Subject: Counter-current swimming unit for built-in pools

Hello,

We build private pools that are too short for lengths. We need a counter-current swimming unit that sits under water in the pool wall and comes with its own pump and motor. We expect to take 2,000 a year.

It should hold a trained swimmer on the spot, so at least 65 m³/h, and the current should aim 25° each way. From the water the swimmer starts and stops it, switches a light in it, sets its strength and mixes in air. He must also have something to hold: 500 N of pull on one side. The front must take a 500 N kick. No mains voltage may be within his reach; the switchgear goes in a dry room up to 10 m away.

Our walls are 250 to 300 mm of concrete, with or without a liner. The unit's centre lies 300 mm under water. Behind the wall is a dry pit that ends 1.2 m from the pool face. We pipe in 75 mm cemented PVC, and the supply is single-phase, 230 V, 20 A. The unit may be 650 mm wide and stand 140 mm into the pool.

One fitter lifts the pump set, and our site limit for that is 25 kg. It must come off without emptying the pool, drain for winter, and survive running against a closed pipe. The water is chlorinated, up to 30 °C.

Suction openings follow EN 13451-3: 8 mm wide at most, 0.5 m/s at most, and the hair test. The pump follows EN 60335-2-41.

The works cost should stay under 1,000 euros, pump and switchgear included. Our maker has plastics moulding, machining, sheet, tube and welding shops, and buys from foundries, rubber moulders, extruders, platers and the usual motor, valve and electrical suppliers.

Regards

# The design

**What the swimmer and the pit ask for**

I size for 75 m³/h (0.0208 m³/s), to have a margin over 65. The load cases are 500 N on one grip, a 500 N kick on the front, and the pump against a shut valve, estimated at 1.6 bar. The wall unit is sized for the same pressure.

**Getting the current through one hole in the wall**

1. **The motor stays in the pit.** A motor in the wall unit would put mains in the water. At 12 V its 3.9 kW would need 325 A. In the pit, 3.9 kW at 230 V draws about 18 A at a power factor of 0.95, within the 20 A supply.

2. **Suction and jets share one housing.** Separate suction fittings would mean more cuts in wall and liner. The housing is an ABS pot, 380 across and 240 deep, so the pot stays inside a 250 wall; only its pressure port reaches further back, to 292. ABS moulds well and takes transition cement to PVC pipe. Ribs key it into the concrete.

3. **Most water enters round the side.** Slots in the front cover alone offer about 10,000 mm², which means 2 m/s. So 144 fins stand behind the trim. Their slots, about 59 high and 6.5 wide, give 55,000 mm². Four fifths of the flow enters there at 0.3 m/s. The carrier baffles the cover's slots, which take the last fifth at about 0.4 m/s. The fins' feet stand in a comb on the clamp ring, so that a finger cannot spread them.

4. **Two jets, 170 apart.** One jet at the same speed would need a 51 bore in the middle, where the lamp sits. Two of 36 give 2,036 mm² and 10 m/s, fast enough to draw air. Each blows through a 40 bore ball nozzle that swivels 30° each way. A rubber ring on the ball holds the aim.

5. **An arched chamber feeds both jets.** A horseshoe seal on the pot's floor parts it from the suction space. The sealed area is about 27,200 mm², so 1.6 bar lifts it with 4.4 kN, or 440 N on each of ten screws. Ribs behind the floor carry this.

**What the swimmer touches**

6. **Strength is set at the inlet of the chamber.** A valve in the pit is out of reach. A two-vaned sleeve turns 90° between stops, and a friction ring holds it.

7. **Air is metered by a screwed plug** in a line that ends above the water, with a non-return valve.

8. **Buttons send air, not current.** A 10 mm push moves about 3 cm³ into some 80 cm³ of bellows and 10 m tube. That makes roughly 35 to 40 mbar, for a 15 mbar switch. Only the lamp's 12 V reaches the pool.

9. **The grips are 25 × 2 tube in 316 stainless**, welded to an 8 mm plate under the clamp ring. Along their level part about 34 to 40 mm stays free for fingers. A 500 N pull at mid-grip puts 250 N on each foot, with up to 130 mm of lever on the plate's ear. The ear is narrowest beside the tube, about 29 wide: taken all as bending, 32.5 Nm / 309 mm³ = 105 MPa, against a yield near 205. Off centre, the nearer foot sees up to about 38 Nm, or 123 MPa; the tube, with 770 mm³, sees 49. The clamp ring is a deep channel in glass-filled PP, with twelve screws on a 355 circle.

10. **A kick goes to the floor.** The cover stands on the carrier, whose ribs lead to the ball sockets and to two posts 0.3 clear of the pot's floor.

**A pump that one fitter can lift and remove**

11. **Impeller.** At 124 across and 2,850 rpm the tip runs at 18.5 m/s. I estimate 10.9 m of head at 75 m³/h. That is 2.2 kW in the water from a 3 kW shaft, which leaves little for losses. The impeller's closed hub keeps the shaft dry.

12. **Plastic casing between aluminium plates.** Bronze would resist the water too, but the casing has roughly half a litre of wall. Bronze would add nearly 4 kg and take the set past 25 kg. Glass-filled PP is also cheaper at 2,000 a year. Two 8 mm plates and eight through bolts clamp it.

13. **The outlet leans 30°.** It leaves 97.5 to the side of the shaft. Leaning, it meets the upper port's line, 195 above the shaft, so one elbow is enough.

14. **Two gate valves and two unions.** With the supply off, the motor's cable disconnected, the valves shut, the probe's lead unplugged, the motor's feet unbolted and both nuts run back 14, the pump is free. The casing hangs 29 below the feet, so the plinth bars the straight way back. The pump therefore slides 70 sideways first, terminal box leading, which takes the leaning outlet 70 × sin 30° = 35 off its union. A lift of 35 uses up 35 × cos 30° = 30 of that and clears the plinth. Then the pump comes out along its shaft.

**Making it at 2,000 a year**

- ABS, glass-filled PP, PC cover, and PVC fittings: injection moulding, with even walls, cored bosses and draft. Cement sockets are milled parallel where draft would spoil the joint.
- Union threads: cut on the lathe, which spares unscrewing moulds. The casing's ports are separate rings for this, fused on afterwards.
- Trim: laser blank, deep drawn, polished. It needs a tapered sleeve.
- Handle, front and rear plates: laser cut. Grips: bent, TIG welded, polished.
- Spindles: turned. Gaskets: die cut. Pipes: sawn.
- Bought: motor, control box, temperature probe, valves, shaft seal, lamp, bellows, hoses, seals, screws.
- For cost, one mould serves both nozzles, one both buttons' bezels, and one both union nuts.

**Putting it together**

1. Cast in the housing with its sealing cord. Press the horseshoe seal into the floor's groove. Clamp the gaskets, with any liner between them, and the welded handle under the ring.
2. Fit throttle and spindle to the nozzle housing, cement on the carrier, then add balls, retainers, lamp and air spindle.
3. Hang the nozzle housing on its two pegs and screw it down onto the seal.
4. Screw on the grille. Push in the trim and bend its tabs.
5. Screw on the cover, tap on the knobs and twist in the buttons.
6. Cement the pipework from the wall outward, each nut on before its sleeve is closed in.
7. Build the pump on its motor, bring it in over the plinth the way it comes out, tighten both unions, connect the motor's cable and plug in the probe's lead.

**Check against the brief**

- 65 m³/h: to be tested. The 75 m³/h at about 1 bar is an estimate at the pump's outlet; less pressure reaches the nozzles. The pipework's losses still have to be worked out.
- Aim 25°: missed to the sides. Each ball swivels 30° every way, and the jets are free up, down and inward. Outward, a jet strikes the trim's opening beyond about 17°: (153 − 85 − 19) / 156 = 0.31. So for a sideways current the nozzle on that side must stay straighter. To cure this, the trim's opening must flare to a radius of at least 180 at that edge: 85 + 20 / cos 25° + 156 × tan 25° = 180. The jet's spread comes on top, so the full aim is to be tested in water. The grille's sleeve must follow, and the suction's way past it has to be worked out again.
- Start, light, strength and air from the water: met. Shut, the throttle still passes about a tenth (estimate), which spares the pump; the button stops the flow.
- 500 N on a grip: met by calculation for tube and plate; the clamped joint is to be tested. 500 N kick: to be tested.
- No mains within reach, switchgear 10 m away: met by layout, with the control box in the dry room and not on the pit's wall, where the model draws it; the button pulse is to be tested over the full tube.
- Wall: met, if the concrete is kept clear for the conduit and the air line and behind the two ports, which end 240 and 292 behind the pool face. The valves start at 336. Pit: met, 725 + 323 = 1,048.
- 75 mm pipe: met. Supply: not shown. About 18 A presumes 3 kW at the shaft, so a pump efficiency of 2.23 / 3 = 74 %. The running current must be measured, and the impeller altered if it is too high; starting on a 20 A fuse is to be tested.
- Width 650: met, 585. Projection 140: met, 124. Centre 300 under water: the grille's top edge stays 300 − 237 = 63 under; whether it draws in air is to be tested.
- 25 kg: about 23 by estimate (motor 19.8), to be weighed. The motor's supplier must confirm 21.8 at most.
- Removal with the pool full: met. The pit leaves 1,200 − 1,048 = 152 behind the motor, and the pump clears the elbow's nut after 116.
- Winter draining: met. The plug sits at the foot of the casing, as one 21 higher would leave about 0.15 litre. Its thread's core lies about 2 above the casing's floor, so some 4 cm³ stays, with room to freeze. The casing hangs 29 below the motor's feet, so the plinth ends behind the rear plate, and it stands at least 100 high to let a tray under.
- Closed pipe: hoses are rated 3 bar and valves 2.5; the moulded parts need a pressure test, and a timed run with the valve shut, as the trapped water heats up. Even 1 kW takes the 4 litres or so between the valves from 30 to 60 °C, PVC's usual limit, in about 8 minutes, and the shaft's full 3 kW would do it in under 3. So a 12 V thermostat in the control box switches the pump off. Its probe is screwed into the casing and stands in the pump's water, as the plastic wall passes heat too slowly. Its setting still has to be worked out from what hoses and valves hold when warm.
- Chlorinated water at 30 °C: plastics, EPDM and 316 are chosen for it; long-term soak to be tested.
- EN 13451-3: slots stay under 8 mm, narrowly, at 7.6. Speeds are calculated, 0.3 and 0.4 m/s against 0.5, but the cover's fifth is an estimate. Above 24 % it breaks the limit, so its share must be measured; the hair test is to be done. EN 60335-2-41: to be tested.
- 1,000 euros: not costed, which has to come before release. Moulded wet parts, shared moulds and bought motor, valves and switchgear serve it.

Weak spots I accept: knobs and buttons come off before the cover does. The trim's tabs must be bent back to remove it. Not accepted yet: three inner air hoses bend tighter than five diameters, for want of room, and may kink. They need a hose rated for such bends, or a wider route.

**The trim's opening and the thermostat's setting**

The model that follows doesn't yet have the wider opening asked for under aim. This holds up its release, because the brief asks for the full aim. So does the thermostat's missing setting, because hot water could burst a hose beside the fitter.

design.py (build123d, millimetres) builds the pieces and their assembly, and ends with product, the parts list, where each made piece names the folder of its shop programs. Its other words: bodies: what moves as one, the first standing still; joins: how the copies of a body hold; joints: a tree, each at 0 in the pose drawn; holds_by: the pair that keeps a setting, or hand, or load; stops: copies that meet at the end of a range; couples: gears, screws, belts and cables; springs: their two ends; cables: drawn only; order: each copy with the way it comes from, and how far; show: about six seconds of the product at work; stands: false if it is held, hung or bolted down; mounted: what a wall, door or bench holds; carries: the load of its use; yearly: how many are made in a year; spec: the ratings, loads, sizes and flows of such a product; turn: leaves its place by turning; aside: pushed off its place meanwhile. Part 1 of 3:

FILE: design.py
"""Built-in counter-current swimming unit: wall unit, pipework and pump. Pieces are drawn with Z toward the pool and Y up."""

from math import atan2, cos, degrees, hypot, radians, sin, tan

from build123d import *


ADD, CUT = Mode.ADD, Mode.SUBTRACT
DRAFT = 0.6
SLOPE = tan(radians(DRAFT))
WALL = 4
PILOT, SMALL_PILOT, CLEAR, SMALL_CLEAR = 4.8, 3.4, 6.6, 4.6  # holes for 6 and 4.2 tapping screws

# Wall housing and wall joint; z = 0 is the housing's face
AXIS_HEIGHT = 237
HOUSING_R, HOUSING_DEPTH, SHELL_R, MOUTH_R = 190, 240, 172, 169
FRONT_RIM, REAR_RIM, RIB_FIRST, RIB_PITCH = 44, 16, 78.5, 37
FLOOR = -167
PORT_Y, PIPE_D, PIPE_WALL, SOCKET_D = 97.5, 75, 3.6, 75.2  # cement sockets for 75 pipe, ISO 727: 75.1 to 75.3 over their whole depth
PRESSURE_STOP, PRESSURE_END, SUCTION_STOP = -232, -292, -187
AIR_INLET = (75, -105)
FLANGE_R, FLANGE_SCREWS = 177.5, 12
GASKET_SHEET, GASKET = 2.5, 2  # the screws squeeze each gasket by a fifth
PLATE = 8
PLATE_R, PLATE_TOP = 210, GASKET + PLATE
GRIP_D, GRIP_WALL, GRIP_ROOT, GRIP_Z, GRIP_BEND, GRIP_SPLAY = 25, 2, 198, 111, 55, 31.5
GRIP_STRAIGHT = 38  # for the bender's clamp
GRIP_BOW = GRIP_ROOT / sin(radians(GRIP_SPLAY)) - (GRIP_BEND + GRIP_STRAIGHT) / tan(radians(GRIP_SPLAY))
GRILLE_SEAT = 41  # the clamp ring's top
GRILLE_R, GRILLE_TOP, FINS, GRILLE_END = 237, 77, 144, -34
FIN_FOOT, COMB_R = 199, 206  # the fins' feet stand in a comb round the clamp ring

# Trim: its crown is eccentric. Each row is one ring: radius and z at the top, radius and z at the bottom, half width
TRIM_T, TRIM_END = 1.2, -62
TAB_ROOT, TAB_LENGTH, TAB_W, TAB_ANGLE, TAB_RAMP = -46, 16, 12, 12, 25
TRIM_ROWS = [(234.5, GRILLE_TOP, 234.5, GRILLE_TOP, 234.5), (232, 89, 232.6, 86, 232), (223, 106, 228.5, 97.5, 223), (208, 117, 222, 106, 209), (193, 123.5, 217, 110.5, 196.5),
             (189.5, 124.3, 214, 111.7, 193.5), (186, 122.8, 211, 111.6, 190.5), (172, 113, 185, 109, 174), (158.5, 107.5, 158.5, 107.5, 158.5),
             (154.9, 105.7, 154.9, 105.7, 154.9), (153.3, 102, 153.3, 102, 153.3), (150.4, TRIM_END, 150.4, TRIM_END, 150.4)]
TRIM_BANDS = [(0, 4), (4, 6), (6, 8), (8, 10), (10, 11)]  # dome, crest, face, throat, sleeve

# Nozzle housing: an arched channel through both nozzles and the throttle
NOZZLE_X = 85
ARCH_Y = (PORT_Y**2 - NOZZLE_X**2) / (2 * PORT_Y)
CHANNEL_W, CHANNEL_TOP = 52, -113
SEAL_END, SEAL_TOP, SEAL_CORD, SEAL_GROOVE = 33, 45, 4, 3  # the horseshoe seal runs this far from each nozzle's axis and from the throttle's
FLOOR_SCREWS = [(134, -2), (137, 37), (142, 75), (31.5, 52), (41, -24)]  # radius and angle about the arch's centre, each side
FLOOR_RIB, FLOOR_RIB_ANGLES, PILOT_Y = 40, [17, *(angle for _, angle in FLOOR_SCREWS)], -46
BARREL_R, BARREL_TOP, NECK_TOP = 38.5, -78, -22
JET_D, JET_TIP, JET_R = 36, -86, 24  # 75 m3/h leaves the two jets at 10 m/s and draws air round them
SPINDLE_D, SQUARE, SQUARE_D, SPINDLE_END, SPINDLE_TIP, SPINDLE_SEAL = 12, 9, 11, -96, 7, -30
THROTTLE_R, THROTTLE_TOP, VANE_SPAN, THROTTLE_TURN, LUG_R, LUG_SPAN = BARREL_R - 0.6, BARREL_TOP - 10, 112, 90, 26, 30
DRAG_SEAT, DRAG_BORE, DRAG_Z = 17.3, 19.45, THROTTLE_TOP + 2.9  # the friction ring is squeezed by 14 % and drags with about 0.9 Nm
CLIP_Z = NECK_TOP + 2.9  # leaves the throttle 0.6 of end play

# Carrier and what it holds
CARRIER_TOP, CARRIER_R = -56, 149  # it baffles the cover's slots, which so draw at under 0.5 m/s (EN 13451-3)
POST = (45, -126)
CARRIER_BACK = CARRIER_TOP - 3.5
BALL_R, BALL_Z, NOZZLE_BORE, NOZZLE_NECK, NOZZLE_TIP, SWIVEL = 35, -54, 40, 23.75, 14, 30
BALL_BACK, SEAT_Z, SEAT_R, SEAT_W = 15.5, BALL_Z + 4.4, 37.3, 4  # the ring lies ahead of the ball's equator, and stays on the sphere through the whole swivel
SOCKET_R, SOCKET_FLOOR, RETAINER_TOP, RETAINER_SCREW_R = 32.7, JET_TIP - 8, BALL_Z + 10.5, 47.5
NOZZLE_AIR = 34.5  # below each nozzle's axis
LAMP_EAR = 38
AIR_Y, AIR_THREAD, AIR_PITCH, AIR_BORE, AIR_TOP, AIR_TAPPED, AIR_SEAT, AIR_SEAL, AIR_OUTLET = -90, 24, 3, 21, -30, 20, -77, -65, 11.8
AIR_LAND, AIR_GROOVE = 19.4, 15.7  # the O-ring passes clear through the thread
AIR_STEM, AIR_SHOULDER, AIR_TIP, AIR_TURN = 12, -1, 22, 300
FLOW_KNOB_Z, AIR_KNOB_Z = -8, 7
BUTTON_X, BUTTON_Y, BUTTON_TOP, BEZEL_BACK, BUTTON_SEAT = 66, -76, -9, -23, -26.4
BUTTON_D, PLUNGER_D, BUTTON_STROKE, BUTTON_FLOOR, PLUNGER_BACK, BUTTON_TAIL = 32, 27, 10, -57, -28, -72
BELLOWS_D, BELLOWS_ROOT, BELLOWS_WALL, FOLDS = 24, 18, 0.7, 5  # a stroke moves 3.2 cm3 of air, which makes 35 mbar at the end of 10 m of tube

# Light cover
COVER_R, COVER_RIM, COVER_WALL, DOME_R, DOME_TOP, DOME_FLAT, DOME_EDGE, COVER_SLOTS = 149, -21, 3, 210, -3, 10, 127, 84
COVER_SCREW_R, COVER_SCREWS = 138, [90, -10, 190, 270]

# Pump; z = 0 is the casing's rear face
PUMP_Y, LEAN = 725, 30
VOLUTE = [((8, -14), 97, 90, -90), ((-2, -14), 107, 0, -90), ((-2, 11), 132, -90, -117)]  # centre, radius, start and sweep of each arc
VOLUTE_CORNER = 22
BOLTS = [(-119, 74.5), (-12, 84), (73, 59), (106, -18), (57, -104), (-24, -120), (-101, -78), (-134, -3)]  # the second keeps a wall to the outlet
CHAMBER, CASING_TOP, PUMP_PLATE, OUTLET_Z = 74, 80, 8, 39.5
OUTLET_OFFSET, ELBOW_HEIGHT = 2 * PORT_Y * sin(radians(LEAN)), 2 * PORT_Y * cos(radians(LEAN))
INLET_FACE, OUTLET_FACE, NECK_D, NECK_BORE = 104, 97.5, 77, 70
PLATE_HOLES = [(-81, -54), (-46, -84)]
DRAIN, DRAIN_D, DRAIN_PITCH, DRAIN_BOSS = (-2, -105), 13.157, 1.337, 13  # G 1/4, ISO 228; at the foot of the chamber
PROBE, PROBE_TIP, PROBE_TOP = PLATE_HOLES[1], -24, 24  # the thermostat's probe has the same thread
CASING_RIM, CASING_BORE, CASING_GROOVE = -2.8, -7.8, -4.5  # from the pump's outline; the rim covers the O-ring's groove and lands beside it
IMPELLER_D, IMPELLER_Z, VANE_HEIGHT, VANE_TONGUE, VANES, EYE_D = 124, 32, 24, 1, 6, 70  # about 11 m of head at 75 m3/h from 3 kW
HUB_BACK, HUB_D, HUB_SLEEVE, HUB_END = IMPELLER_Z - WALL, 30, 25, -9
SHAFT_D, SHAFT_END_D, SHAFT_THREAD, SHAFT_TIP = 20, 17, 12, 16
INSERT_Z, INSERT_AF, INSERT_LENGTH = 30, 19, 22
SEAL_D, SEAL_HEAD, SEAL_SEAT = 40, 21.5, 7.5  # shaft seal 25, EN 12756
SEAL_FACE = HUB_BACK - SEAL_HEAD
MOTOR_FACE, MOTOR_SPIGOT, MOTOR_BOLT_R = -WALL - PUMP_PLATE, 110, 65  # IEC 60072 flange FT130
MOTOR_R, MOTOR_HEIGHT, FINS_END, COWL_END = 98, 100, -227, -323  # IEC frame 100L
BOX_X, BOX_Z, BOX_SIDE = -152, -111, 98
CAPACITOR, CAPACITOR_D, CAPACITOR_FRONT, CAPACITOR_LENGTH = (-74, 98), 45, -77, 152
CAPACITOR_GLAND, MOTOR_GLAND, GLAND_LENGTH = (-128, 32), (-116, -28), 20  # behind the terminal box

# Control box; it belongs in a dry room up to 10 m away, and hangs on the pit's side wall here
CONTROL_AT, CONTROL_SIZE = (290, 8, -370), (200, 150, 100)
CONTROL_PORTS = {"right": (-75, 4), "left": (-50, 4), "lamp": (-15, 16), "probe": (6, 12), "motor": (30, 24), "mains": (70, 24)}  # place along its underside and diameter

# Pipework
UNION_THREAD, UNION_PITCH, UNION_CORE, NUT_CORE = 87.9, 2.309, 84.9, 85.4  # G 3, ISO 228
PORT_LENGTH, PORT_THREAD, COLLAR, NUT_LENGTH, SLEEVE_BORE, SLEEVE_LENGTH = 22, 13, 10, 28, 66, 102
NUT_REACH = NUT_LENGTH - COLLAR - WALL  # past the joint face; each nut runs back further than this
ELBOW_SEAT, SPIGOT_D, SPIGOT_END = 5.5, 70.5, 35.5
ELBOW_BEND, ELBOW_R, ELBOW_SOCKET_R, SOCKET_DEPTH = 41, 39, 43, 44
VALVE_STOP, GATE_TRAVEL, GATE_LEAD, SUCTION_VALVE_ROLL = 13, 68, 8, -8
HANDLE_TURN = 360 * GATE_TRAVEL / GATE_LEAD
PIPE_LENGTH = (PUMP_Y - OUTLET_Z - ELBOW_BEND + PRESSURE_STOP) / 2 - VALVE_STOP
SOCKET_Y = PUMP_Y - INLET_FACE - SLEEVE_LENGTH - 2
SUCTION_VALVE_Y, PRESSURE_VALVE_Y = (PIPE_LENGTH + VALVE_STOP - stop for stop in (SUCTION_STOP, PRESSURE_STOP))
HOSE_LENGTH, HOSE_WALL = SOCKET_Y - 2 - SUCTION_VALVE_Y - VALVE_STOP, 5


def polar(r, angle, y=0):
    return r * cos(radians(angle)), y + r * sin(radians(angle))


ARCH = Edge.make_three_point_arc((NOZZLE_X, 0), (0, PORT_Y), (-NOZZLE_X, 0))
FLOOR_SPOTS = [polar(r, a, ARCH_Y) for r, angle in FLOOR_SCREWS for a in (angle, 180 - angle)]
FLANGE_SPOTS = [polar(FLANGE_R, k * 360 / FLANGE_SCREWS) for k in range(FLANGE_SCREWS)]
GRILLE_SPOTS = [polar(FLANGE_R, 45 + 90 * k) for k in range(4)]
COVER_SPOTS = [polar(COVER_SCREW_R, angle) for angle in COVER_SCREWS]
PILOT_SPOTS = [(-NOZZLE_X, PILOT_Y), (NOZZLE_X, PILOT_Y)]
POST_SPOTS = [(-POST[0], POST[1]), POST]
MOTOR_SPOTS = [polar(MOTOR_BOLT_R, 45 + 90 * k) for k in range(4)]
NOZZLE_SPOTS = [(-NOZZLE_X, 0), (NOZZLE_X, 0)]
BUTTON_SPOTS = [(-BUTTON_X, BUTTON_Y), (BUTTON_X, BUTTON_Y)]
LAMP_SPOTS = [(0, -LAMP_EAR), (0, LAMP_EAR)]
RETAINER_SPOTS = [(x + polar(RETAINER_SCREW_R, 45 + 90 * k)[0], polar(RETAINER_SCREW_R, 45 + 90 * k)[1]) for x, _ in NOZZLE_SPOTS for k in range(4)]
NIPPLE_SPOTS = [(x, -NOZZLE_AIR) for x, _ in NOZZLE_SPOTS]
GLAND_SPOTS = [polar(5.5, 90 + 120 * k) for k in range(3)]
OUTLET = Pos(0, 0, OUTLET_Z) * Rot(0, 0, -LEAN) * Pos(-OUTLET_OFFSET, 0, 0) * Rot(-90, 0, 0)  # its Z is the outlet's axis


def turned(*corners):
    """A solid about Z from the corners (r, z) of its section; a third number rounds that corner."""
    with BuildPart() as body:
        with BuildSketch(Plane.XZ) as section:
            Polygon(*[corner[:2] for corner in corners], align=None)
            for r, z, radius in (corner for corner in corners if len(corner) == 3):
                fillet(section.vertices().sort_by_distance((r, z, 0))[0], radius)
        revolve(axis=Axis.Z)
    return body.part


def rod(d, z0, z1):
    return turned((0, z0), (d / 2, z0), (d / 2, z1), (0, z1))


def peg(d, z0, z1):
    """A drafted boss or core pin, d across at z0 and narrowing toward z1."""
    return turned((0, z0), (d / 2, z0), (d / 2 - abs(z1 - z0) * SLOPE, z1), (0, z1))


def flare(d, z0, z1):
    """The same, d across at its narrow end z0."""
    return peg(d + 2 * abs(z1 - z0) * SLOPE, z1, z0)


def dome(r):
    with BuildPart() as body:
        Sphere(r)
        split(bisect_by=Plane.XY)
    return body.part


def drafted(outline, z0, z1):
    """The outline at z0, narrowing toward z1."""
    with BuildPart() as body:
        extrude(outline.moved(Pos(0, 0, z0)), abs(z1 - z0), dir=(0, 0, 1 if z1 > z0 else -1), taper=DRAFT)
    return body.part


def rib(r0, r1, thick, z0, z1):
    """A drafted rib along X, of this thickness at its root z0."""
    tip = thick / 2 - abs(z1 - z0) * SLOPE
    with BuildPart() as body:
        with BuildSketch(Plane.YZ.offset(r0)):
            Polygon((-thick / 2, z0), (thick / 2, z0), (tip, z1), (-tip, z1), align=None)
        extrude(amount=r1 - r0, dir=(1, 0, 0))
    return body.part


def lug(root, height, start, sweep, r=LUG_R):
    """A curved, drafted rib about Z."""
    tip = 1.6 - abs(height) * SLOPE
    with BuildPart() as body:
        with BuildSketch(Plane.XZ):
            Polygon((r - 1.7, root), (r + 1.7, root), (r + tip, root + height), (r - tip, root + height), align=None)
        revolve(axis=Axis.Z, revolution_arc=sweep)
    return body.part.rotate(Axis.Z, start)


def nipple(d, root, tip):
    """A hose tail that points away from its root."""
    way = 1 if tip > root else -1
    return turned((0, root), (d / 2 + 0.2, root), (d / 2, tip - 2 * way), (d / 2 - 0.4, tip), (0, tip))


def arch(width):
    with BuildSketch() as outline:
        SlotArc(ARCH, width)
    return outline.sketch


def horseshoe(out=0):
    """The line of the pressure chamber's seal, moved outward by out: four arcs that touch."""
    ends = []
    with BuildSketch() as outline:
        with BuildLine():
            for side in (1, -1):
                reach = PORT_Y + side * (SEAL_TOP - SEAL_END)
                ends.append(Vector(NOZZLE_X, 0) + Vector(NOZZLE_X, (NOZZLE_X**2 - reach**2) / (2 * reach)).normalized() * side * (SEAL_END + out))
                ThreePointArc(ends[-1], (0, PORT_Y + side * (SEAL_TOP + out)), (-ends[-1].X, ends[-1].Y))
            mirror(ThreePointArc(ends[0], (NOZZLE_X, -SEAL_END - out), ends[1]), about=Plane.YZ)
        make_face()
    return outline.sketch


def cement_socket(stop, mouth, bored):
    """Cored undersize with draft, then bored parallel."""
    return rod(SOCKET_D, stop, mouth) if bored else peg(SOCKET_D - 0.3, mouth, stop)


def screw_lugs(width):
    """A lug from each floor screw into the channel's wall."""
    with BuildSketch() as lugs:
        for screw in map(Vector, FLOOR_SPOTS):
            toward = (ARCH.closest_points(screw)[0] - screw).normalized()
            SlotCenterPoint(screw + toward * 13, screw, width)
    return lugs.sketch


def volute(out=0, lugs=0):
    """The pump's spiral outline, moved outward by out, with lugs of that diameter at the bolts."""
    (x, y), r, start, sweep = VOLUTE[-1]
    corner = polar(r - VOLUTE_CORNER, start + sweep, y)
    with BuildSketch() as outline:
        with BuildLine():
            arcs = [CenterArc(centre, radius + out, a, b) for centre, radius, a, b in VOLUTE]
            last = CenterArc((x + corner[0], corner[1]), VOLUTE_CORNER + out, start + sweep, -270 - start - sweep)
            Line(last @ 1, arcs[0] @ 0)
        make_face()
        if lugs:
            with Locations(*BOLTS):
                Circle(lugs / 2)
    return Face(outline.face().outer_wire()) if outline.face().normal_at().Z > 0 else -outline.face()


def cord(outline, d):
    """An O-ring laid along an outline."""
    path = outline.faces()[0].outer_wire()
    with BuildPart() as ring:
        with BuildSketch(Plane(path @ 0, z_dir=path % 0)):
            Circle(d / 2)
        sweep(path=path)
    return ring.part


# The wall joint


def seal_groove():
    half, path = SEAL_CORD / 2 + 0.6, horseshoe().wire()
    with BuildPart() as groove:
        with BuildSketch(Plane.XY.offset(FLOOR)):
            add(horseshoe(half))
            add(horseshoe(-half), mode=CUT)
            with Locations(*[path @ (k / 16) + (path % (k / 16)).rotate(Axis.Z, turn) * (half + 0.4) for k in range(16) for turn in (90, -90)]):
                Circle(1.2, mode=CUT)  # nibs keep the cord in while the floor stands upright
        extrude(amount=SEAL_GROOVE, dir=(0, 0, -1))
    return groove.part


def make_wall_housing(bored=True):
    back, floor_back, groove = -HOUSING_DEPTH, FLOOR - WALL, REAR_RIM - HOUSING_DEPTH
    ribs = [corner for k in range(4) for z in [-RIB_FIRST - k * RIB_PITCH] for root in [SHELL_R + (max(z, FLOOR) + FRONT_RIM) * SLOPE]  # 6 thick would sink
            for corner in ((root, z + 2.2), (HOUSING_R, z + 1.8), (HOUSING_R, z - 1.8), (root, z - 2.2))]
    with BuildPart() as housing:
        add(turned((0, FLOOR), (MOUTH_R - 1.6, FLOOR, 0.8), (MOUTH_R - 0.4, 1 - FRONT_RIM), (MOUTH_R + 1.8, WALL - FRONT_RIM), (MOUTH_R + 2.2, -GASKET),
                   (MOUTH_R + 5, -GASKET), (MOUTH_R + 5.4, WALL - FRONT_RIM), (HOUSING_R - 4.4, WALL - FRONT_RIM, 2),
                   (HOUSING_R - 3.9, 0), (HOUSING_R, 0), (HOUSING_R, 0.4 - FRONT_RIM, 5), (SHELL_R, -0.2 - FRONT_RIM), *ribs,
                   (SHELL_R, groove + 0.4), (HOUSING_R, groove, 1.5), (HOUSING_R, back), (HOUSING_R - 3.8, back), (HOUSING_R - 4, groove - 3.6), (SHELL_R, groove - 3.6),
                   (SHELL_R - 0.2, back), (MOUTH_R - 0.6, back), (MOUTH_R - 1.4, floor_back, 0.8), (0, floor_back)))
        with PolarLocations(0, 2 * FLANGE_SCREWS):  # the rim is cored between ribs and screw bosses
            add(rib(MOUTH_R + 4, HOUSING_R - 3, 3, WALL - FRONT_RIM, -GASKET))
        with Locations(*FLANGE_SPOTS):
            add(peg(12.8, WALL - FRONT_RIM, -GASKET))
            add(peg(PILOT + 0.4, -GASKET, 2.5 - FRONT_RIM), mode=CUT)
        with Locations((0, ARCH_Y)):  # floor ribs take the pressure chamber's load to the screws
            add(lug(floor_back, -FLOOR_RIB, -25, 230, 139))
            with Locations(*[Rot(0, 0, turn) for angle in FLOOR_RIB_ANGLES for turn in (angle, 180 - angle)]):
                add(rib(30, 150, 3.4, floor_back, floor_back - FLOOR_RIB))
        add(lug(floor_back, -FLOOR_RIB, -12, 204, 40))
        extrude(Pos(0, 0, floor_back) * (horseshoe(5) - horseshoe(-5)), 2, dir=(0, 0, -1))  # backs the seal's groove
        add(seal_groove(), mode=CUT)
        with Locations(*PILOT_SPOTS):  # the nozzle housing hangs on these while its screws are started
            add(nipple(5.8, FLOOR, FLOOR + 16))
        with Locations(*FLOOR_SPOTS):
            add(peg(12.4, floor_back, floor_back - 20))
            add(peg(PILOT + 0.2, FLOOR, FLOOR - 20), mode=CUT)
        with Locations((0, PORT_Y)):  # one cement face at each port
            add(flare(83, PRESSURE_END, floor_back))
            add(peg(2 * BARREL_R, FLOOR, PRESSURE_STOP + WALL), mode=CUT)
            add(peg(PIPE_D - 7, PRESSURE_STOP + WALL, PRESSURE_STOP), mode=CUT)
            add(cement_socket(PRESSURE_STOP, PRESSURE_END, bored), mode=CUT)
        with Locations((0, -PORT_Y)):
            add(flare(83, back, floor_back))
            add(turned((0, FLOOR), (38.5, FLOOR), (38.3, SUCTION_STOP + 3), (34, SUCTION_STOP + 3), (33.9, SUCTION_STOP), (0, SUCTION_STOP)), mode=CUT)
            add(cement_socket(SUCTION_STOP, back, bored), mode=CUT)
        add(peg(33, floor_back, floor_back - 25))  # socket for the 25 cable conduit
        add(flare(25.1, floor_back, floor_back - 25), mode=CUT)
        add(peg(21, FLOOR, floor_back), mode=CUT)
        with Locations(AIR_INLET):  # socket for the 20 air hose, and its tail inside
            add(peg(28, floor_back, floor_back - 20))
            add(nipple(10, FLOOR, FLOOR + 18))
            add(flare(20.1, floor_back, floor_back - 20), mode=CUT)
            add(peg(7, floor_back, FLOOR + 18), mode=CUT)
    return housing.part

def make_wall_gasket():  # the pool's liner goes between the two
    with BuildPart() as gasket:
        with BuildSketch():
            Circle(HOUSING_R - 4.5)
            Circle(MOUTH_R, mode=CUT)
            with Locations(*FLANGE_SPOTS):
                Circle(3.5, mode=CUT)
        extrude(amount=GASKET_SHEET)
    return gasket.part


def make_handle_plate():
    root, tip = hypot(GRIP_ROOT, GRIP_ROOT), GRIP_D / 2 + 1
    with BuildPart() as plate:
        with BuildSketch(mode=Mode.PRIVATE) as ear:
            with BuildLine():
                ThreePointArc((root, -tip), (root + tip, 0), (root, tip))
                RadiusArc((root, tip), polar(PLATE_R - 5, 11), 150)
                Line(polar(PLATE_R - 5, 11), polar(PLATE_R - 5, -11))
                RadiusArc(polar(PLATE_R - 5, -11), (root, -tip), 150)
            make_face()
        with BuildSketch() as outline:
            Circle(PLATE_R)
            with PolarLocations(0, 4, 45):
                add(ear.sketch)
            fillet([v for v in outline.vertices() if abs(hypot(v.X, v.Y) - PLATE_R) < 0.01 and min(abs(v.X), abs(v.Y)) > 1], 25)
            Circle(MOUTH_R, mode=CUT)
            with Locations(*FLANGE_SPOTS):
                Circle(3.5, mode=CUT)
            with PolarLocations(root, 4, 45):  # drains the grips
                Circle(4, mode=CUT)
        extrude(amount=PLATE)
    return plate.part

def make_grip():
    inward, height = Vector(sin(radians(GRIP_SPLAY)), cos(radians(GRIP_SPLAY)), 0), GRIP_Z - PLATE_TOP
    foot = Vector(0, -GRIP_ROOT, 0)
    knee, shoulder = foot + (0, 0, height - GRIP_BEND), foot + inward * GRIP_BEND + (0, 0, height)
    bow = shoulder + inward * GRIP_STRAIGHT
    with BuildPart() as grip:
        with BuildLine() as path:
            Line(foot, knee)
            TangentArc(knee, shoulder, tangent=(0, 0, 1))
            Line(shoulder, bow)
            mirror(about=Plane.XZ)
            TangentArc(bow, (bow.X, -bow.Y, height), tangent=inward)
        with BuildSketch(Plane(foot)):
            Circle(GRIP_D / 2)
            Circle(GRIP_D / 2 - GRIP_WALL, mode=CUT)
        sweep(path=path.wire())
    return grip.part


def make_clamp_ring():  # a deep channel, as it takes the swimmer's pull
    floor, top = PLATE_TOP + WALL, GRILLE_SEAT
    with BuildPart() as ring:
        add(turned((MOUTH_R - 2, PLATE_TOP), (COMB_R, PLATE_TOP), (COMB_R - 0.04, floor), (HOUSING_R, floor), (HOUSING_R - 0.35, top), (HOUSING_R - 3.8, top), (HOUSING_R - 4.1, floor, 1),
                   (MOUTH_R + 1.8, floor, 1), (MOUTH_R + 1.5, top), (MOUTH_R - 1.65, top)))
        with BuildSketch(Plane.XY.offset(PLATE_TOP)):  # a flared notch for each fin's foot, so that no finger can spread two
            with PolarLocations(FIN_FOOT + 4, FINS, 180 / FINS):
                Rectangle(10, 2.5)
        extrude(amount=WALL, taper=-9, mode=CUT)
        with PolarLocations(0, 2 * FLANGE_SCREWS, 7.5):
            add(rib(MOUTH_R, HOUSING_R - 2, 2.8, floor, top))
        with PolarLocations(0, 4, 45):
            add(rib(MOUTH_R, HOUSING_R - 2, 4, floor, top))
        with Locations(*GRILLE_SPOTS):
            add(peg(12.4, floor, top))
            add(peg(PILOT + 0.4, top, floor), mode=CUT)
        with Locations(*FLANGE_SPOTS):
            add(peg(CLEAR + 0.4, floor, PLATE_TOP), mode=CUT)
    return ring.part


def sleeve_r(z):
    """The radius inside the trim's sleeve."""
    (r0, z0, *_), (r1, z1, *_) = TRIM_ROWS[-2:]
    return r0 + (r1 - r0) * (z - z0) / (z1 - z0)


def tab_root(angle=TAB_ANGLE):
    return Location((sleeve_r(TAB_ROOT) + TRIM_T / 2 - 0.05, 0, TAB_ROOT - 0.3), (0, angle, 0))


def tab_notch():
    """It keys a tab of the trim; its roof is a ramp, so that bending the tab draws the trim tight."""
    with BuildPart() as notch:
        with Locations(tab_root() * Location((TRIM_T / 2, 0, TAB_LENGTH), (0, TAB_RAMP - TAB_ANGLE, 0))):
            Box(10, TAB_W + 0.5, 8, align=(Align.CENTER, Align.CENTER, Align.MAX))
    return notch.part


def make_suction_grille():
    under, foot, gap = GRILLE_TOP - WALL, PLATE_TOP + 0.5, TRIM_T + 0.8
    front, rear = sleeve_r(GRILLE_TOP) + gap, sleeve_r(GRILLE_END) + gap
    with BuildPart(mode=Mode.PRIVATE) as fin:
        add(rib(front, GRILLE_R, 3.4, under, foot))
        add(turned((front + 1, under), (GRILLE_R - 0.2, under), (228, 58, 30), (213, 44, 3), (212.5, foot, 5), (FIN_FOOT, foot), (FIN_FOOT - 1, 44, 15), (178, 62), (front + 1, 64)), mode=Mode.INTERSECT)
    with BuildPart(mode=Mode.PRIVATE) as guide:  # centres the trim's sleeve
        add(rib(rear - 2, front + 2, 5, GRILLE_END, GRILLE_TOP))
        add(turned((front - 0.3, GRILLE_TOP), (front - 0.6, under), (rear - 0.6, GRILLE_END), (rear + 1, GRILLE_END), (front + 1, GRILLE_TOP)), mode=Mode.INTERSECT)
    with BuildPart(mode=Mode.PRIVATE) as pad:  # widens the seat of a tab
        add(rib(rear - 2, front + 6, 21, under, GRILLE_END))
        add(turned((front + 1, under), (front + 4.4, under), (rear + 4.4, GRILLE_END), (rear + 1, GRILLE_END)), mode=Mode.INTERSECT)
    with BuildPart() as grille:
        with PolarLocations(0, FINS, 180 / FINS):
            add(fin.part)
        with Locations(*GRILLE_SPOTS):
            add(peg(33, under, GRILLE_SEAT), mode=CUT)
            add(peg(26, under, GRILLE_SEAT))
        add(turned((front, GRILLE_TOP), (GRILLE_R - 0.1, GRILLE_TOP), (GRILLE_R, under), (front + 2.8, under), (rear + 2.4, GRILLE_END), (rear, GRILLE_END)))
        with PolarLocations(0, 6, 30):
            add(guide.part)
        with PolarLocations(0, 2):
            add(pad.part)
            add(tab_notch(), mode=CUT)
        with Locations(*GRILLE_SPOTS):  # screw wells
            add(peg(19, GRILLE_TOP, GRILLE_SEAT + WALL), mode=CUT)
            add(peg(8, GRILLE_SEAT + WALL, GRILLE_SEAT), mode=CUT)
    return grille.part


def trim_rings(depth, rows=TRIM_ROWS):
    """The trim's rings, this deep under its show side."""
    rings = []
    for before, row, after in zip(rows[:1] + rows, rows, rows[1:] + rows[-1:]):
        moved = []
        for pick in (lambda r: Vector(r[0], r[1]), lambda r: Vector(r[2], r[3]), lambda r: Vector(r[4], (r[1] + r[3]) / 2)):
            along = sum(((pick(b) - pick(a)).normalized() for a, b in ((before, row), (row, after)) if a != b), Vector())
            along = Vector(0, 1) if row == TRIM_ROWS[0] else along  # the rim is cut square
            moved.append(pick(row) + along.normalized().rotate(Axis.Z, 90) * depth)
        top, low, side = moved
        if row[0] == row[2]:
            rings.append(Wire.make_circle(side.X, Plane((0, 0, side.Y), x_dir=(0, 1, 0), z_dir=(0, 0, 1))))
        else:
            across = Vector(0, top.X + low.X, top.Y - low.Y)
            rings.append(Wire.make_ellipse(across.length / 2, side.X, Plane((0, (top.X - low.X) / 2, (top.Y + low.Y) / 2), x_dir=across, z_dir=(0, -across.Z, across.Y))))
    return rings


def band(*rings):
    return Shell.make_loft(rings, ruled=len(rings) == 2).faces()


def trim_skin(rings):
    return [face for first, last in TRIM_BANDS for face in band(*rings[first : last + 1])]


def make_trim(tab_angle=TAB_ANGLE):
    show, back = trim_rings(0), trim_rings(TRIM_T)
    sheet = Solid(Shell(trim_skin(show) + trim_skin(back) + band(show[0], back[0]) + band(show[-1], back[-1]))).fix()
    with BuildPart() as trim:
        add(sheet)
        with PolarLocations(0, 2):  # two tabs, bent out into the grille's notches
            with Locations((sleeve_r(TAB_ROOT), 0, TAB_ROOT)):
                Box(10, TAB_W + 4, TAB_LENGTH + 2, align=(Align.CENTER, Align.CENTER, Align.MIN), mode=CUT)
            with Locations(tab_root(tab_angle)):
                Box(TRIM_T, TAB_W, TAB_LENGTH, align=(Align.CENTER, Align.CENTER, Align.MIN))
    return trim.part


# The nozzle unit


def nozzle_chamber():
    """The water's room in the nozzle housing."""
    roof, deck = CHANNEL_TOP - WALL, BARREL_TOP - WALL
    with BuildPart() as room:
        add(drafted(arch(CHANNEL_W), FLOOR, roof))
        with Locations((0, PORT_Y)):
            add(peg(2 * BARREL_R, FLOOR, deck))
            add(flare(SPINDLE_D + 0.2, NECK_TOP, deck))
            add(lug(deck, -5, 90 + LUG_SPAN / 2, 360 - THROTTLE_TURN - LUG_SPAN), mode=CUT)  # its two ends stop the throttle
            add(turned((DRAG_BORE - 0.03, deck), (DRAG_BORE + 0.02, deck - 4.4), (DRAG_BORE + 0.6, deck - 5.4), (DRAG_BORE + 2.8, deck - 5.4), (DRAG_BORE + 2.9, deck)), mode=CUT)  # the friction ring runs in this collar
        with Locations(*NOZZLE_SPOTS):
            add(turned((0, roof), (JET_R - 3, roof), (JET_R - 3.4, JET_TIP - 12), (JET_D / 2, JET_TIP), (0, JET_TIP)))
    return room.part


def make_nozzle_housing():
    flange = FLOOR + WALL + 0.5
    with BuildPart() as housing:
        with BuildSketch() as outline:
            add(horseshoe(6))
            add(screw_lugs(20))
            with Locations(*PILOT_SPOTS):
                Circle(10)
        add(drafted(outline.sketch, FLOOR, flange))
        add(drafted(screw_lugs(19.4), flange, flange + 20))  # gussets take the chamber's lift to the screws
        add(drafted(screw_lugs(13.4), flange + 20, flange), mode=CUT)
        add(drafted(arch(CHANNEL_W + 2 * WALL), flange, CHANNEL_TOP))
        with Locations((0, PORT_Y)):
            add(peg(2 * BARREL_R + 2 * WALL, flange, BARREL_TOP))
            add(peg(20, BARREL_TOP, NECK_TOP))
        with Locations(*NOZZLE_SPOTS):
            add(turned((0, CHANNEL_TOP), (JET_R, CHANNEL_TOP), (JET_R - 0.2, JET_TIP - 11), (JET_D / 2 + 2.5, JET_TIP), (0, JET_TIP)))
        add(nozzle_chamber(), mode=CUT)
        with Locations(*FLOOR_SPOTS, *PILOT_SPOTS):
            add(peg(CLEAR + 0.4, flange, FLOOR), mode=CUT)
    return housing.part


def make_throttle(drilled=True):  # shut, its gaps pass a tenth of the flow and so spare the pump
    top, skirt, end = THROTTLE_TOP, CHANNEL_TOP - WALL + 2, FLOOR + 0.5
    with BuildPart() as throttle:
        add(peg(2 * THROTTLE_R, end, top))
        add(peg(2 * (THROTTLE_R - WALL), end, top - 3.5), mode=CUT)
        with BuildPart(mode=CUT):  # two windows leave two vanes
            with BuildSketch() as window:
                Polygon((5, 0), polar(60, VANE_SPAN / 2 - 90), (60, 0), polar(60, 90 - VANE_SPAN / 2), align=None)
            with PolarLocations(0, 2):
                add(drafted(window.sketch, end, skirt))
        with Locations(Rot(0, 0, 90)):  # a web ties the vanes together against the pump's pressure
            add(rib(2 - THROTTLE_R, THROTTLE_R - 2, 3.6, top - 3.5, end))
        add(turned((14.5, top), (19, top), (19, DRAG_Z - 1.3), (DRAG_SEAT + 0.02, DRAG_Z - 1.3), (DRAG_SEAT - 0.02, top + 5.4), (14.6, top + 5.4)))  # seat of the friction ring
        add(peg(19, top, BARREL_TOP - WALL - 0.2))  # thrust face
        add(peg(19, top - 3.5, SPINDLE_END - 5))
        add(rod(SPINDLE_D - 0.1, SPINDLE_END, BARREL_TOP) if drilled else peg(SPINDLE_D - 1, BARREL_TOP, SPINDLE_END), mode=CUT)  # the spindle is pressed home
        add(lug(top, 5, 90 - LUG_SPAN / 2, LUG_SPAN))
        for r, count, d in ((12, 2, 4), (28.5, 4, 7)):  # these holes put the same pressure on both sides of the roof
            with PolarLocations(r, count, 45):
                add(peg(d, top, top - 3.5), mode=CUT)
    return throttle.part


def make_spindle():
    r, tip, clip = SPINDLE_D / 2, SQUARE_D / 2, CLIP_Z
    with BuildPart() as spindle:
        add(turned((0, SPINDLE_END), (r - 0.5, SPINDLE_END), (r, SPINDLE_END + 0.5), (r, SPINDLE_SEAL - 1.35), (4.55, SPINDLE_SEAL - 1.35), (4.55, SPINDLE_SEAL + 1.35), (r, SPINDLE_SEAL + 1.35),
                   (r, clip), (4.5, clip), (4.5, clip + 1.2), (r, clip + 1.2), (r, FLOW_KNOB_Z), (tip, FLOW_KNOB_Z), (tip, SPINDLE_TIP - 1.5), (tip - 1.5, SPINDLE_TIP), (0, SPINDLE_TIP)))
        with BuildSketch(Plane.XY.offset(FLOW_KNOB_Z)):
            Circle(SPINDLE_D)
            Rectangle(SQUARE, SQUARE, mode=CUT)
        extrude(amount=SPINDLE_TIP - FLOW_KNOB_Z, mode=CUT)
    return spindle.part


def grip_rib(length, d):
    """A knob's rib: a drafted rod with a round end."""
    return turned((0, 0), (d / 2 + length * SLOPE, 0), (d / 2, length, d / 2 - 0.3), (0, length))


def rib_core(wide):
    with BuildSketch() as outline:
        SlotOverall(12, wide)
    return outline.sketch


def make_flow_knob():
    with BuildPart() as knob:
        add(turned((0, 0), (30.5, 0), (27, 58, 9), (18, 58), (17.5, 59), (0, 59)))
        with PolarLocations(25.2, 10, 90):
            add(grip_rib(58, 9))
        add(turned((0, 0), (27.5, 0), (24.2, 55.5, 6), (0, 55.5)), mode=CUT)
        with PolarLocations(21, 10, 90):  # each rib is cored
            add(drafted(rib_core(4), 0, 54.5), mode=CUT)
        add(peg(18, 55.5, 0))
        with BuildSketch(mode=Mode.PRIVATE) as socket:  # the spindle's flats drive it; its knurled corners bite up to 0.1 into the last 9 of the taper
            Circle(SQUARE_D / 2 + 0.06)
            Rectangle(SQUARE + 0.26, SQUARE + 0.26, mode=Mode.INTERSECT)
        add(drafted(socket.sketch, 0, 55.5), mode=CUT)
    return knob.part


def make_air_knob(drilled=True):
    hollow = turned((0, 0), (24.5, 0), (20.3, 18, 20), (16, 26.5), (0, 26.5))
    with BuildPart() as knob:
        add(turned((0, 0), (27.5, 0), (27.45, 1.5), (23, 19, 25), (18, 29, 2), (16, 29), (15.5, 30), (0, 30)))
        with PolarLocations(20.6, 7):
            add(grip_rib(28, 9))
        add(hollow, mode=CUT)
        with PolarLocations(16.2, 7):  # each rib is cored
            add(drafted(rib_core(3.6), 0, 25), mode=CUT)
        add(peg(18.5, 26.5, 0))
        add(rib(-24.6, -7, 3.4, 27, 0) & hollow)  # meets the stop on the cover
        add(peg(AIR_STEM - 0.6, 0, 26.5), mode=CUT)
        if drilled:  # tapped home on the knurled stem while the valve is shut, which sets it to its stop
            add(rod(AIR_STEM - 0.1, 0, AIR_TIP - AIR_KNOB_Z), mode=CUT)
    return knob.part


def make_air_spindle():
    r, bore = AIR_THREAD / 2, AIR_LAND / 2
    with BuildPart() as spindle:
        add(turned((0, AIR_SEAT - 2), (2, AIR_SEAT - 2), (6, AIR_SEAT + 2), (6, AIR_SEAL - 6), (bore - 1, AIR_SEAL - 6), (bore, AIR_SEAL - 4), (bore, AIR_SEAL - 1.7), (AIR_GROOVE / 2, AIR_SEAL - 1.7),
                   (AIR_GROOVE / 2, AIR_SEAL + 1.7), (bore, AIR_SEAL + 1.7), (bore, AIR_TOP - 16.4), (r, AIR_TOP - 16), (r, AIR_SHOULDER), (AIR_STEM / 2, AIR_SHOULDER), (AIR_STEM / 2, AIR_TIP - 0.5), (AIR_STEM / 2 - 0.5, AIR_TIP), (0, AIR_TIP)))
    return spindle.part


def carrier_wells():
    """The two ball sockets and the air valve's bore."""
    with BuildPart() as wells:
        with Locations(*NOZZLE_SPOTS):
            add(dome(BALL_R + 0.05).moved(Location((0, 0, BALL_Z), (180, 0, 0))))
            add(flare(2 * BALL_R + 0.1, BALL_Z, SEAT_Z))
            add(peg(2 * SOCKET_R, BALL_Z - 12, SOCKET_FLOOR))
        with Locations((0, AIR_Y)):
            add(turned((0, AIR_TOP), (AIR_BORE / 2 + 0.35, AIR_TOP), (AIR_BORE / 2 + 0.05, AIR_SEAL + 7), (AIR_LAND / 2 + 0.3, AIR_SEAL + 5), (AIR_LAND / 2 + 0.12, AIR_SEAT), (0, AIR_SEAT)))
            add(peg(8, AIR_SEAT, AIR_SEAT - 22))
    return wells.part


def web(start, end):
    """A rib on the carrier's back."""
    along = Vector(end) - Vector(start)
    return Plane(start, x_dir=along, z_dir=(0, 0, 1)) * rib(0, along.length, 3, CARRIER_BACK, BARREL_TOP)


def make_carrier(tapped=True):
    top, back, pot = CARRIER_TOP, CARRIER_BACK, SOCKET_FLOOR
    rim_screws = [spot for spot in FLOOR_SPOTS if hypot(*spot) > CARRIER_R - 10]
    with BuildPart() as carrier:
        with BuildSketch() as outline:
            Circle(CARRIER_R)
            for screw in map(Vector, rim_screws):  # the screwdriver's way to the floor
                SlotCenterPoint(screw * 1.05, screw, 13, mode=CUT)
        add(drafted(outline.sketch, back, top))
        with Locations(*NOZZLE_SPOTS):  # ball sockets, cemented over the jets
            add(turned((0, back), (BALL_R + 3.5, back), (SOCKET_R + 3.6, BALL_Z - 14), (SOCKET_R + 3.2, pot - 3.5), (JET_R + 4.4, pot - 3.5), (JET_R + 4.2, CHANNEL_TOP), (0, CHANNEL_TOP)))
            add(peg(2 * SEAT_R - 0.3, top, SEAT_Z - SEAT_W / 2))  # centres the retainer and backs the ring
        with Locations(*NIPPLE_SPOTS):
            add(peg(10, back, pot - 3.5))
            add(nipple(8, pot - 3.5, pot - 17))
        with Locations(*POST_SPOTS):  # two posts stand just clear of the wall housing's floor
            add(peg(22, back, FLOOR + 0.3))
        add(lug(back, BARREL_TOP - back, 190, 160, COVER_SCREW_R))
        for side, post in zip((-1, 1), POST_SPOTS):  # ribs take a kick on the cover to the sockets and posts
            add(web((side * 8, AIR_Y + 8), (side * NOZZLE_X, 0)))
            add(web((side * 8, AIR_Y - 8), post))
            add(web(COVER_SPOTS[1 if side > 0 else 2], (side * NOZZLE_X, 0)))
        add(web(COVER_SPOTS[3], (0, AIR_Y - 11)))
        with Locations(*POST_SPOTS):
            add(peg(15, top, FLOOR + WALL), mode=CUT)
        with Locations(*RETAINER_SPOTS, *LAMP_SPOTS):
            add(peg(9, back, top - 15))
            add(peg(SMALL_PILOT + 0.2, top, top - 15), mode=CUT)
        with Locations(*COVER_SPOTS):
            add(peg(12, back, BARREL_TOP))
            add(peg(PILOT + 0.2, top, BARREL_TOP), mode=CUT)
        with Locations(*NOZZLE_SPOTS):
            add(peg(2 * JET_R + 0.8, CHANNEL_TOP, pot), mode=CUT)
        with Locations((0, AIR_Y)):  # air valve
            add(flare(29.6, AIR_TOP, top))
            add(peg(26, back, AIR_SEAT - 3.5))
            add(nipple(11, AIR_SEAT - 3.5, AIR_SEAT - 22))
            with PolarLocations(AIR_OUTLET, 2):
                add(peg(9.4, back, AIR_SEAT - 3.5))
                add(nipple(8, AIR_SEAT - 3.5, AIR_SEAT - 17))
                add(peg(5.5, AIR_SEAT - 17, AIR_SEAL - 3), mode=CUT)
                add(peg(3, AIR_SEAL - 3, back).moved(Pos(0.9, 0)), mode=CUT)  # cores the boss beside the O-ring's land
            if tapped:
                add(rod(AIR_THREAD, AIR_TOP, AIR_TOP - AIR_TAPPED), mode=CUT)
        add(carrier_wells(), mode=CUT)
        with Locations(*NIPPLE_SPOTS):  # each air tail breaks into its socket's wall
            add(peg(5.5, pot - 17, back), mode=CUT)
        with Locations(*BUTTON_SPOTS):  # bayonet holes
            add(peg(BUTTON_D + 0.5, top, back), mode=CUT)
            with BuildSketch(mode=Mode.PRIVATE) as notches:
                RectangleRounded(9, BUTTON_D + 6, 1)
            add(drafted(notches.sketch, top, back), mode=CUT)
            with PolarLocations(0, 2), Locations((BUTTON_D / 2 + 2, -6.1)):  # stops for the lugs
                add(peg(4, back, back - 3))
        add(peg(45, top, back), mode=CUT)  # lamp
        with Locations((0, PORT_Y)):
            add(peg(20.6, top, back), mode=CUT)
        with Locations(*[spot for spot in FLOOR_SPOTS if spot not in rim_screws]):
            add(peg(13, top, back), mode=CUT)
    return carrier.part


def nozzle_bore():
    tip, inside = NOZZLE_TIP - BALL_Z, BALL_R - 5
    with BuildPart() as bore:
        add(dome(inside))
        add(flare(2 * inside, 0, -BALL_BACK))
        add(flare(NOZZLE_BORE, tip, 0))
    return bore.part


def make_nozzle():
    tip, r = NOZZLE_TIP - BALL_Z, NOZZLE_NECK
    with BuildPart() as nozzle:
        Sphere(BALL_R)
        split(bisect_by=Plane.XY.offset(-BALL_BACK))
        add(turned((0, 0), (r, 0), (r, tip - 22), (r - 1.2, tip - 21.5), (r - 1.2, tip - 19), (r - 0.3, tip - 18.5), (r - 0.6, tip, 1), (0, tip)))  # the groove latches a massage hose
        add(nozzle_bore(), mode=CUT)
    return nozzle.part


def make_nozzle_retainer():
    back, top, roof = CARRIER_TOP - BALL_Z, RETAINER_TOP - BALL_Z, SEAT_Z + SEAT_W / 2 - BALL_Z
    with BuildPart() as retainer:
        with BuildSketch() as outline:
            Circle(BALL_R + 6)
            with PolarLocations(RETAINER_SCREW_R - 5, 4, 45):
                SlotCenterToCenter(10, 11)
        add(drafted(outline.sketch, back, back + WALL))
        add(turned((0, back), (BALL_R + 5.6, back), (BALL_R + 5.4, roof), (BALL_R + 2.5, top), (0, top)))
        add(dome(BALL_R + 0.1), mode=CUT)
        add(turned((0, back), (SEAT_R + 0.8, back), (SEAT_R + 0.05, back + 1.5), (SEAT_R - 0.02, roof), (0, roof)), mode=CUT)  # squeezes the ring onto the ball by 13 %
        with PolarLocations(RETAINER_SCREW_R, 4, 45):
            add(flare(SMALL_CLEAR, back, back + WALL), mode=CUT)
    return retainer.part

def make_button_body():
    front, lug = BUTTON_TOP - 5, CARRIER_BACK
    with BuildPart() as body:
        with BuildSketch(Plane.XY.offset(lug - 3)):
            RectangleRounded(BUTTON_D + 5, 8, 1)  # bayonet lugs
        extrude(amount=3)
        with PolarLocations(0, 2), Locations(Location((BUTTON_D / 2 - 2, 0, lug), (14, 0, 0))):  # ramps squeeze the O-ring as the button is turned home
            Box(6, 5, 2, align=(Align.MIN, Align.MAX, Align.MIN), mode=CUT)
        add(peg(BUTTON_D, lug - 3, front))
        add(peg(PLUNGER_D + 0.3, front, PLUNGER_BACK - BUTTON_STROKE), mode=CUT)
        add(peg(BELLOWS_D + 1, PLUNGER_BACK - BUTTON_STROKE, BUTTON_FLOOR), mode=CUT)
        add(peg(BUTTON_D - 5, lug - 3, BUTTON_FLOOR - 2.5), mode=CUT)
        add(peg(5, BUTTON_FLOOR, BUTTON_FLOOR - 2.5), mode=CUT)  # for the bellows' tail
    return body.part

def make_button_bezel():
    top, back, seat = BUTTON_TOP - 0.5, BEZEL_BACK, BUTTON_TOP - 5
    with BuildPart() as bezel:
        add(turned((9.7, seat), (9.8, top - 1), (12.4, top - 1), (12.6, top), (16, top, 1), (20.5, back + 7, 12), (21.65, back + 1.5), (21.7, back), (19.2, back), (18.9, back + 4), (17.7, back + 4), (17.5, back), (15.65, back), (15.55, seat)))
    return bezel.part


def make_button_plunger():
    r, seat = PLUNGER_D / 2 - 0.1, BUTTON_TOP - 5
    with BuildPart() as plunger:
        add(turned((0, BUTTON_TOP), (7.5, BUTTON_TOP), (7.7, BUTTON_TOP - 0.5), (9.3, BUTTON_TOP - 0.5, 0.5), (9.45, seat), (r, seat), (r - 0.2, PLUNGER_BACK), (0, PLUNGER_BACK)))
        split(bisect_by=Plane((r - 1, 0, seat), z_dir=(-1, 0, SLOPE)))  # the flat takes the gate and lets water by
        add(peg(2 * r - 5, PLUNGER_BACK, seat - 2.5), mode=CUT)
        add(peg(BELLOWS_ROOT - 1, seat - 2.5, PLUNGER_BACK))  # bears on the bellows
        add(peg(BELLOWS_ROOT - 5, PLUNGER_BACK, BUTTON_TOP - 3), mode=CUT)
    return plunger.part


def make_button_bellows():  # bought; closed, with its tail for a 3 x 6 tube in one piece, and springy enough to return the plunger
    length, tail, wall = PLUNGER_BACK - BUTTON_FLOOR, BUTTON_TAIL - BUTTON_FLOOR, BELLOWS_WALL
    folds = [((BELLOWS_D if k % 2 else BELLOWS_ROOT) / 2, wall + k * (length - 2 * wall) / (2 * FOLDS)) for k in range(2 * FOLDS + 1)]
    return turned((1, tail), (2, tail), (2, 0), (BELLOWS_ROOT / 2, 0), *folds, (BELLOWS_ROOT / 2, length), (0, length), (0, length - wall), *[(r - wall, z) for r, z in folds[::-1]], (1, wall))


def funnel_r(z):
    """The room that a nozzle's neck sweeps."""
    return NOZZLE_NECK / cos(radians(SWIVEL)) + (z - BALL_Z) * tan(radians(SWIVEL)) + 0.5


def cover_form(wall):
    """The cover's dome with its pedestals and funnels: the show side, or the room behind it."""
    throat, back = RETAINER_TOP + (0.5 if wall else 0), CARRIER_TOP + 8
    with BuildPart() as form:
        add(turned((0, -300), (DOME_FLAT + DOME_R - wall, -300), (DOME_FLAT + DOME_R - wall, DOME_TOP - wall, DOME_R - wall), (0, DOME_TOP - wall)).rotate(Axis.Z, 60))
        with Locations(*NOZZLE_SPOTS):
            add(turned((0, throat), (funnel_r(throat) + wall, throat), (funnel_r(0) + wall, 0), (0, 0)), mode=CUT)
        with Locations((0, AIR_Y)):
            add(turned((0, back), (35 - wall, back), (31 - wall, AIR_KNOB_Z - 1 - wall, 1), (0, AIR_KNOB_Z - 1 - wall)))
        if not wall:
            fillet(form.edges().filter_by(GeomType.BSPLINE), 4)
        add(turned((0, back), (DOME_EDGE - wall, back), (DOME_EDGE - wall - 1, AIR_KNOB_Z), (0, AIR_KNOB_Z)), mode=Mode.INTERSECT)
        with Locations((0, PORT_Y)):
            add(turned((0, back), (28.5 - wall, back), (27 - wall, FLOW_KNOB_Z - 1 - wall, 1), (0, FLOW_KNOB_Z - 1 - wall)))
        with Locations(*BUTTON_SPOTS):
            add(peg(51 - 2 * wall, back, BUTTON_SEAT + 2 - 2 * wall))
            add(flare(45.6 + 2 * wall, BUTTON_SEAT - wall, 0), mode=CUT)
    return form.part


def make_light_cover():
    back, inner = CARRIER_TOP + 8, COVER_R - COVER_WALL
    with BuildPart(mode=Mode.PRIVATE) as bar:
        add(rib(DOME_EDGE - 2, inner + 1, 3.6, back, COVER_RIM))
        add(turned((DOME_EDGE - 2, back), (inner + 1, back), (inner + 1, -33), (inner - 4, -33), (DOME_EDGE - 2, -39.5)), mode=Mode.INTERSECT)  # it ends under the dome's edge
    with BuildPart() as cover:
        add(cover_form(0))
        with PolarLocations(0, COVER_SLOTS, 180 / COVER_SLOTS):
            add(bar.part)
        add(cover_form(COVER_WALL), mode=CUT)
        add(turned((COVER_R, back), (COVER_R - 0.3, COVER_RIM - 0.8), (COVER_R - 1, COVER_RIM), (inner + 0.3, COVER_RIM), (inner, back)))
        with Locations(*COVER_SPOTS):  # screw wells that stand on the carrier
            add(flare(17, CARRIER_TOP, back))
            add(flare(19, back, back + 3))
            add(flare(12.4, CARRIER_TOP + WALL, COVER_RIM), mode=CUT)
            add(flare(CLEAR, CARRIER_TOP, CARRIER_TOP + WALL), mode=CUT)
        with Locations(*NOZZLE_SPOTS):  # clears the retainers
            add(peg(2 * BALL_R + 12, back, back + 3), mode=CUT)
        with Locations((0, PORT_Y)):
            add(flare(14, FLOW_KNOB_Z - 5, FLOW_KNOB_Z), mode=CUT)
        with Locations((0, AIR_Y)):
            add(flare(AIR_STEM + 2, AIR_KNOB_Z - 5, AIR_KNOB_Z), mode=CUT)
            add(lug(AIR_KNOB_Z - 1, 8, AIR_TURN - 175, LUG_SPAN, 19))  # stops the air knob when it is open
        with Locations(*BUTTON_SPOTS):
            add(flare(BUTTON_D + 6.4, BUTTON_SEAT - 4, BUTTON_SEAT), mode=CUT)
    return cover.part


# The pump


def pump_chamber():
    with BuildPart() as room:
        add(drafted(volute(CASING_BORE), 0, CHAMBER))
        with Locations(DRAIN, PROBE):
            add(peg(21, CHAMBER, CASING_TOP - DRAIN_BOSS), mode=CUT)
        add(peg(88, CHAMBER, CHAMBER - 10), mode=CUT)  # wear ring round the impeller's eye
        add(flare(EYE_D + 9.8, CHAMBER, CHAMBER - 10))
    return room.part


def outlet_bore():
    return peg(NECK_BORE, OUTLET_FACE - WALL, 3).moved(OUTLET)


def make_pump_casing(tapped=True):
    face, neck = CHAMBER + WALL, NECK_D / 2 + (PORT_LENGTH - WALL) * SLOPE
    with BuildPart() as casing:
        for out, end, tube_end in ((CASING_RIM, 0, 0), (-4, face, CASING_TOP)):
            add(drafted(volute(out), OUTLET_Z, end))
            with Locations(*BOLTS):
                add(peg(16, OUTLET_Z, tube_end))
        for x, y in BOLTS:  # the front plate bears on these ribs
            with PolarLocations(0, 1, degrees(atan2(y, x))):
                add(rib(NECK_D / 2 - 2, hypot(x, y), WALL, face, CASING_TOP))
        add(turned((70, face), (74, face), (73.9, CASING_TOP), (70.1, CASING_TOP)))
        add(flare(NECK_D, INLET_FACE - WALL, face))
        add(turned((0, 3), (neck, 3), (neck, OUTLET_FACE - PORT_LENGTH), (NECK_D / 2, OUTLET_FACE - WALL), (0, OUTLET_FACE - WALL)).moved(OUTLET))
        add(pump_chamber(), mode=CUT)
        add(outlet_bore(), mode=CUT)
        add(flare(NECK_BORE - 1, CHAMBER, INLET_FACE), mode=CUT)
        with Locations(DRAIN, PROBE):  # the drain plug and the probe are reached through the front plate
            add(peg(21, face, CASING_TOP))
            add(rod(DRAIN_D, CASING_TOP - DRAIN_BOSS, CASING_TOP) if tapped else flare(DRAIN_D - 2, CASING_TOP - DRAIN_BOSS, CASING_TOP), mode=CUT)
        with Locations(*BOLTS):
            add(flare(CLEAR + 0.2, WALL, 0), mode=CUT)
            add(flare(9.2, WALL, CASING_TOP), mode=CUT)
    return casing.part


def make_pump_port(stock=0):  # welded on, as the casing cannot swing in the lathe that cuts the thread
    r, socket = UNION_THREAD / 2, NECK_D / 2
    with BuildPart() as port:
        add(turned((SLEEVE_BORE / 2, 0), (r - 2, 0), (r + stock / 2, -2), (r + stock, -PORT_THREAD), (r - 1.7, -PORT_THREAD), (r - 1.9, -PORT_LENGTH), (socket + (PORT_LENGTH - WALL) * SLOPE, -PORT_LENGTH), (socket, -WALL), (SLEEVE_BORE / 2 + 0.1, -WALL)))
    return port.part
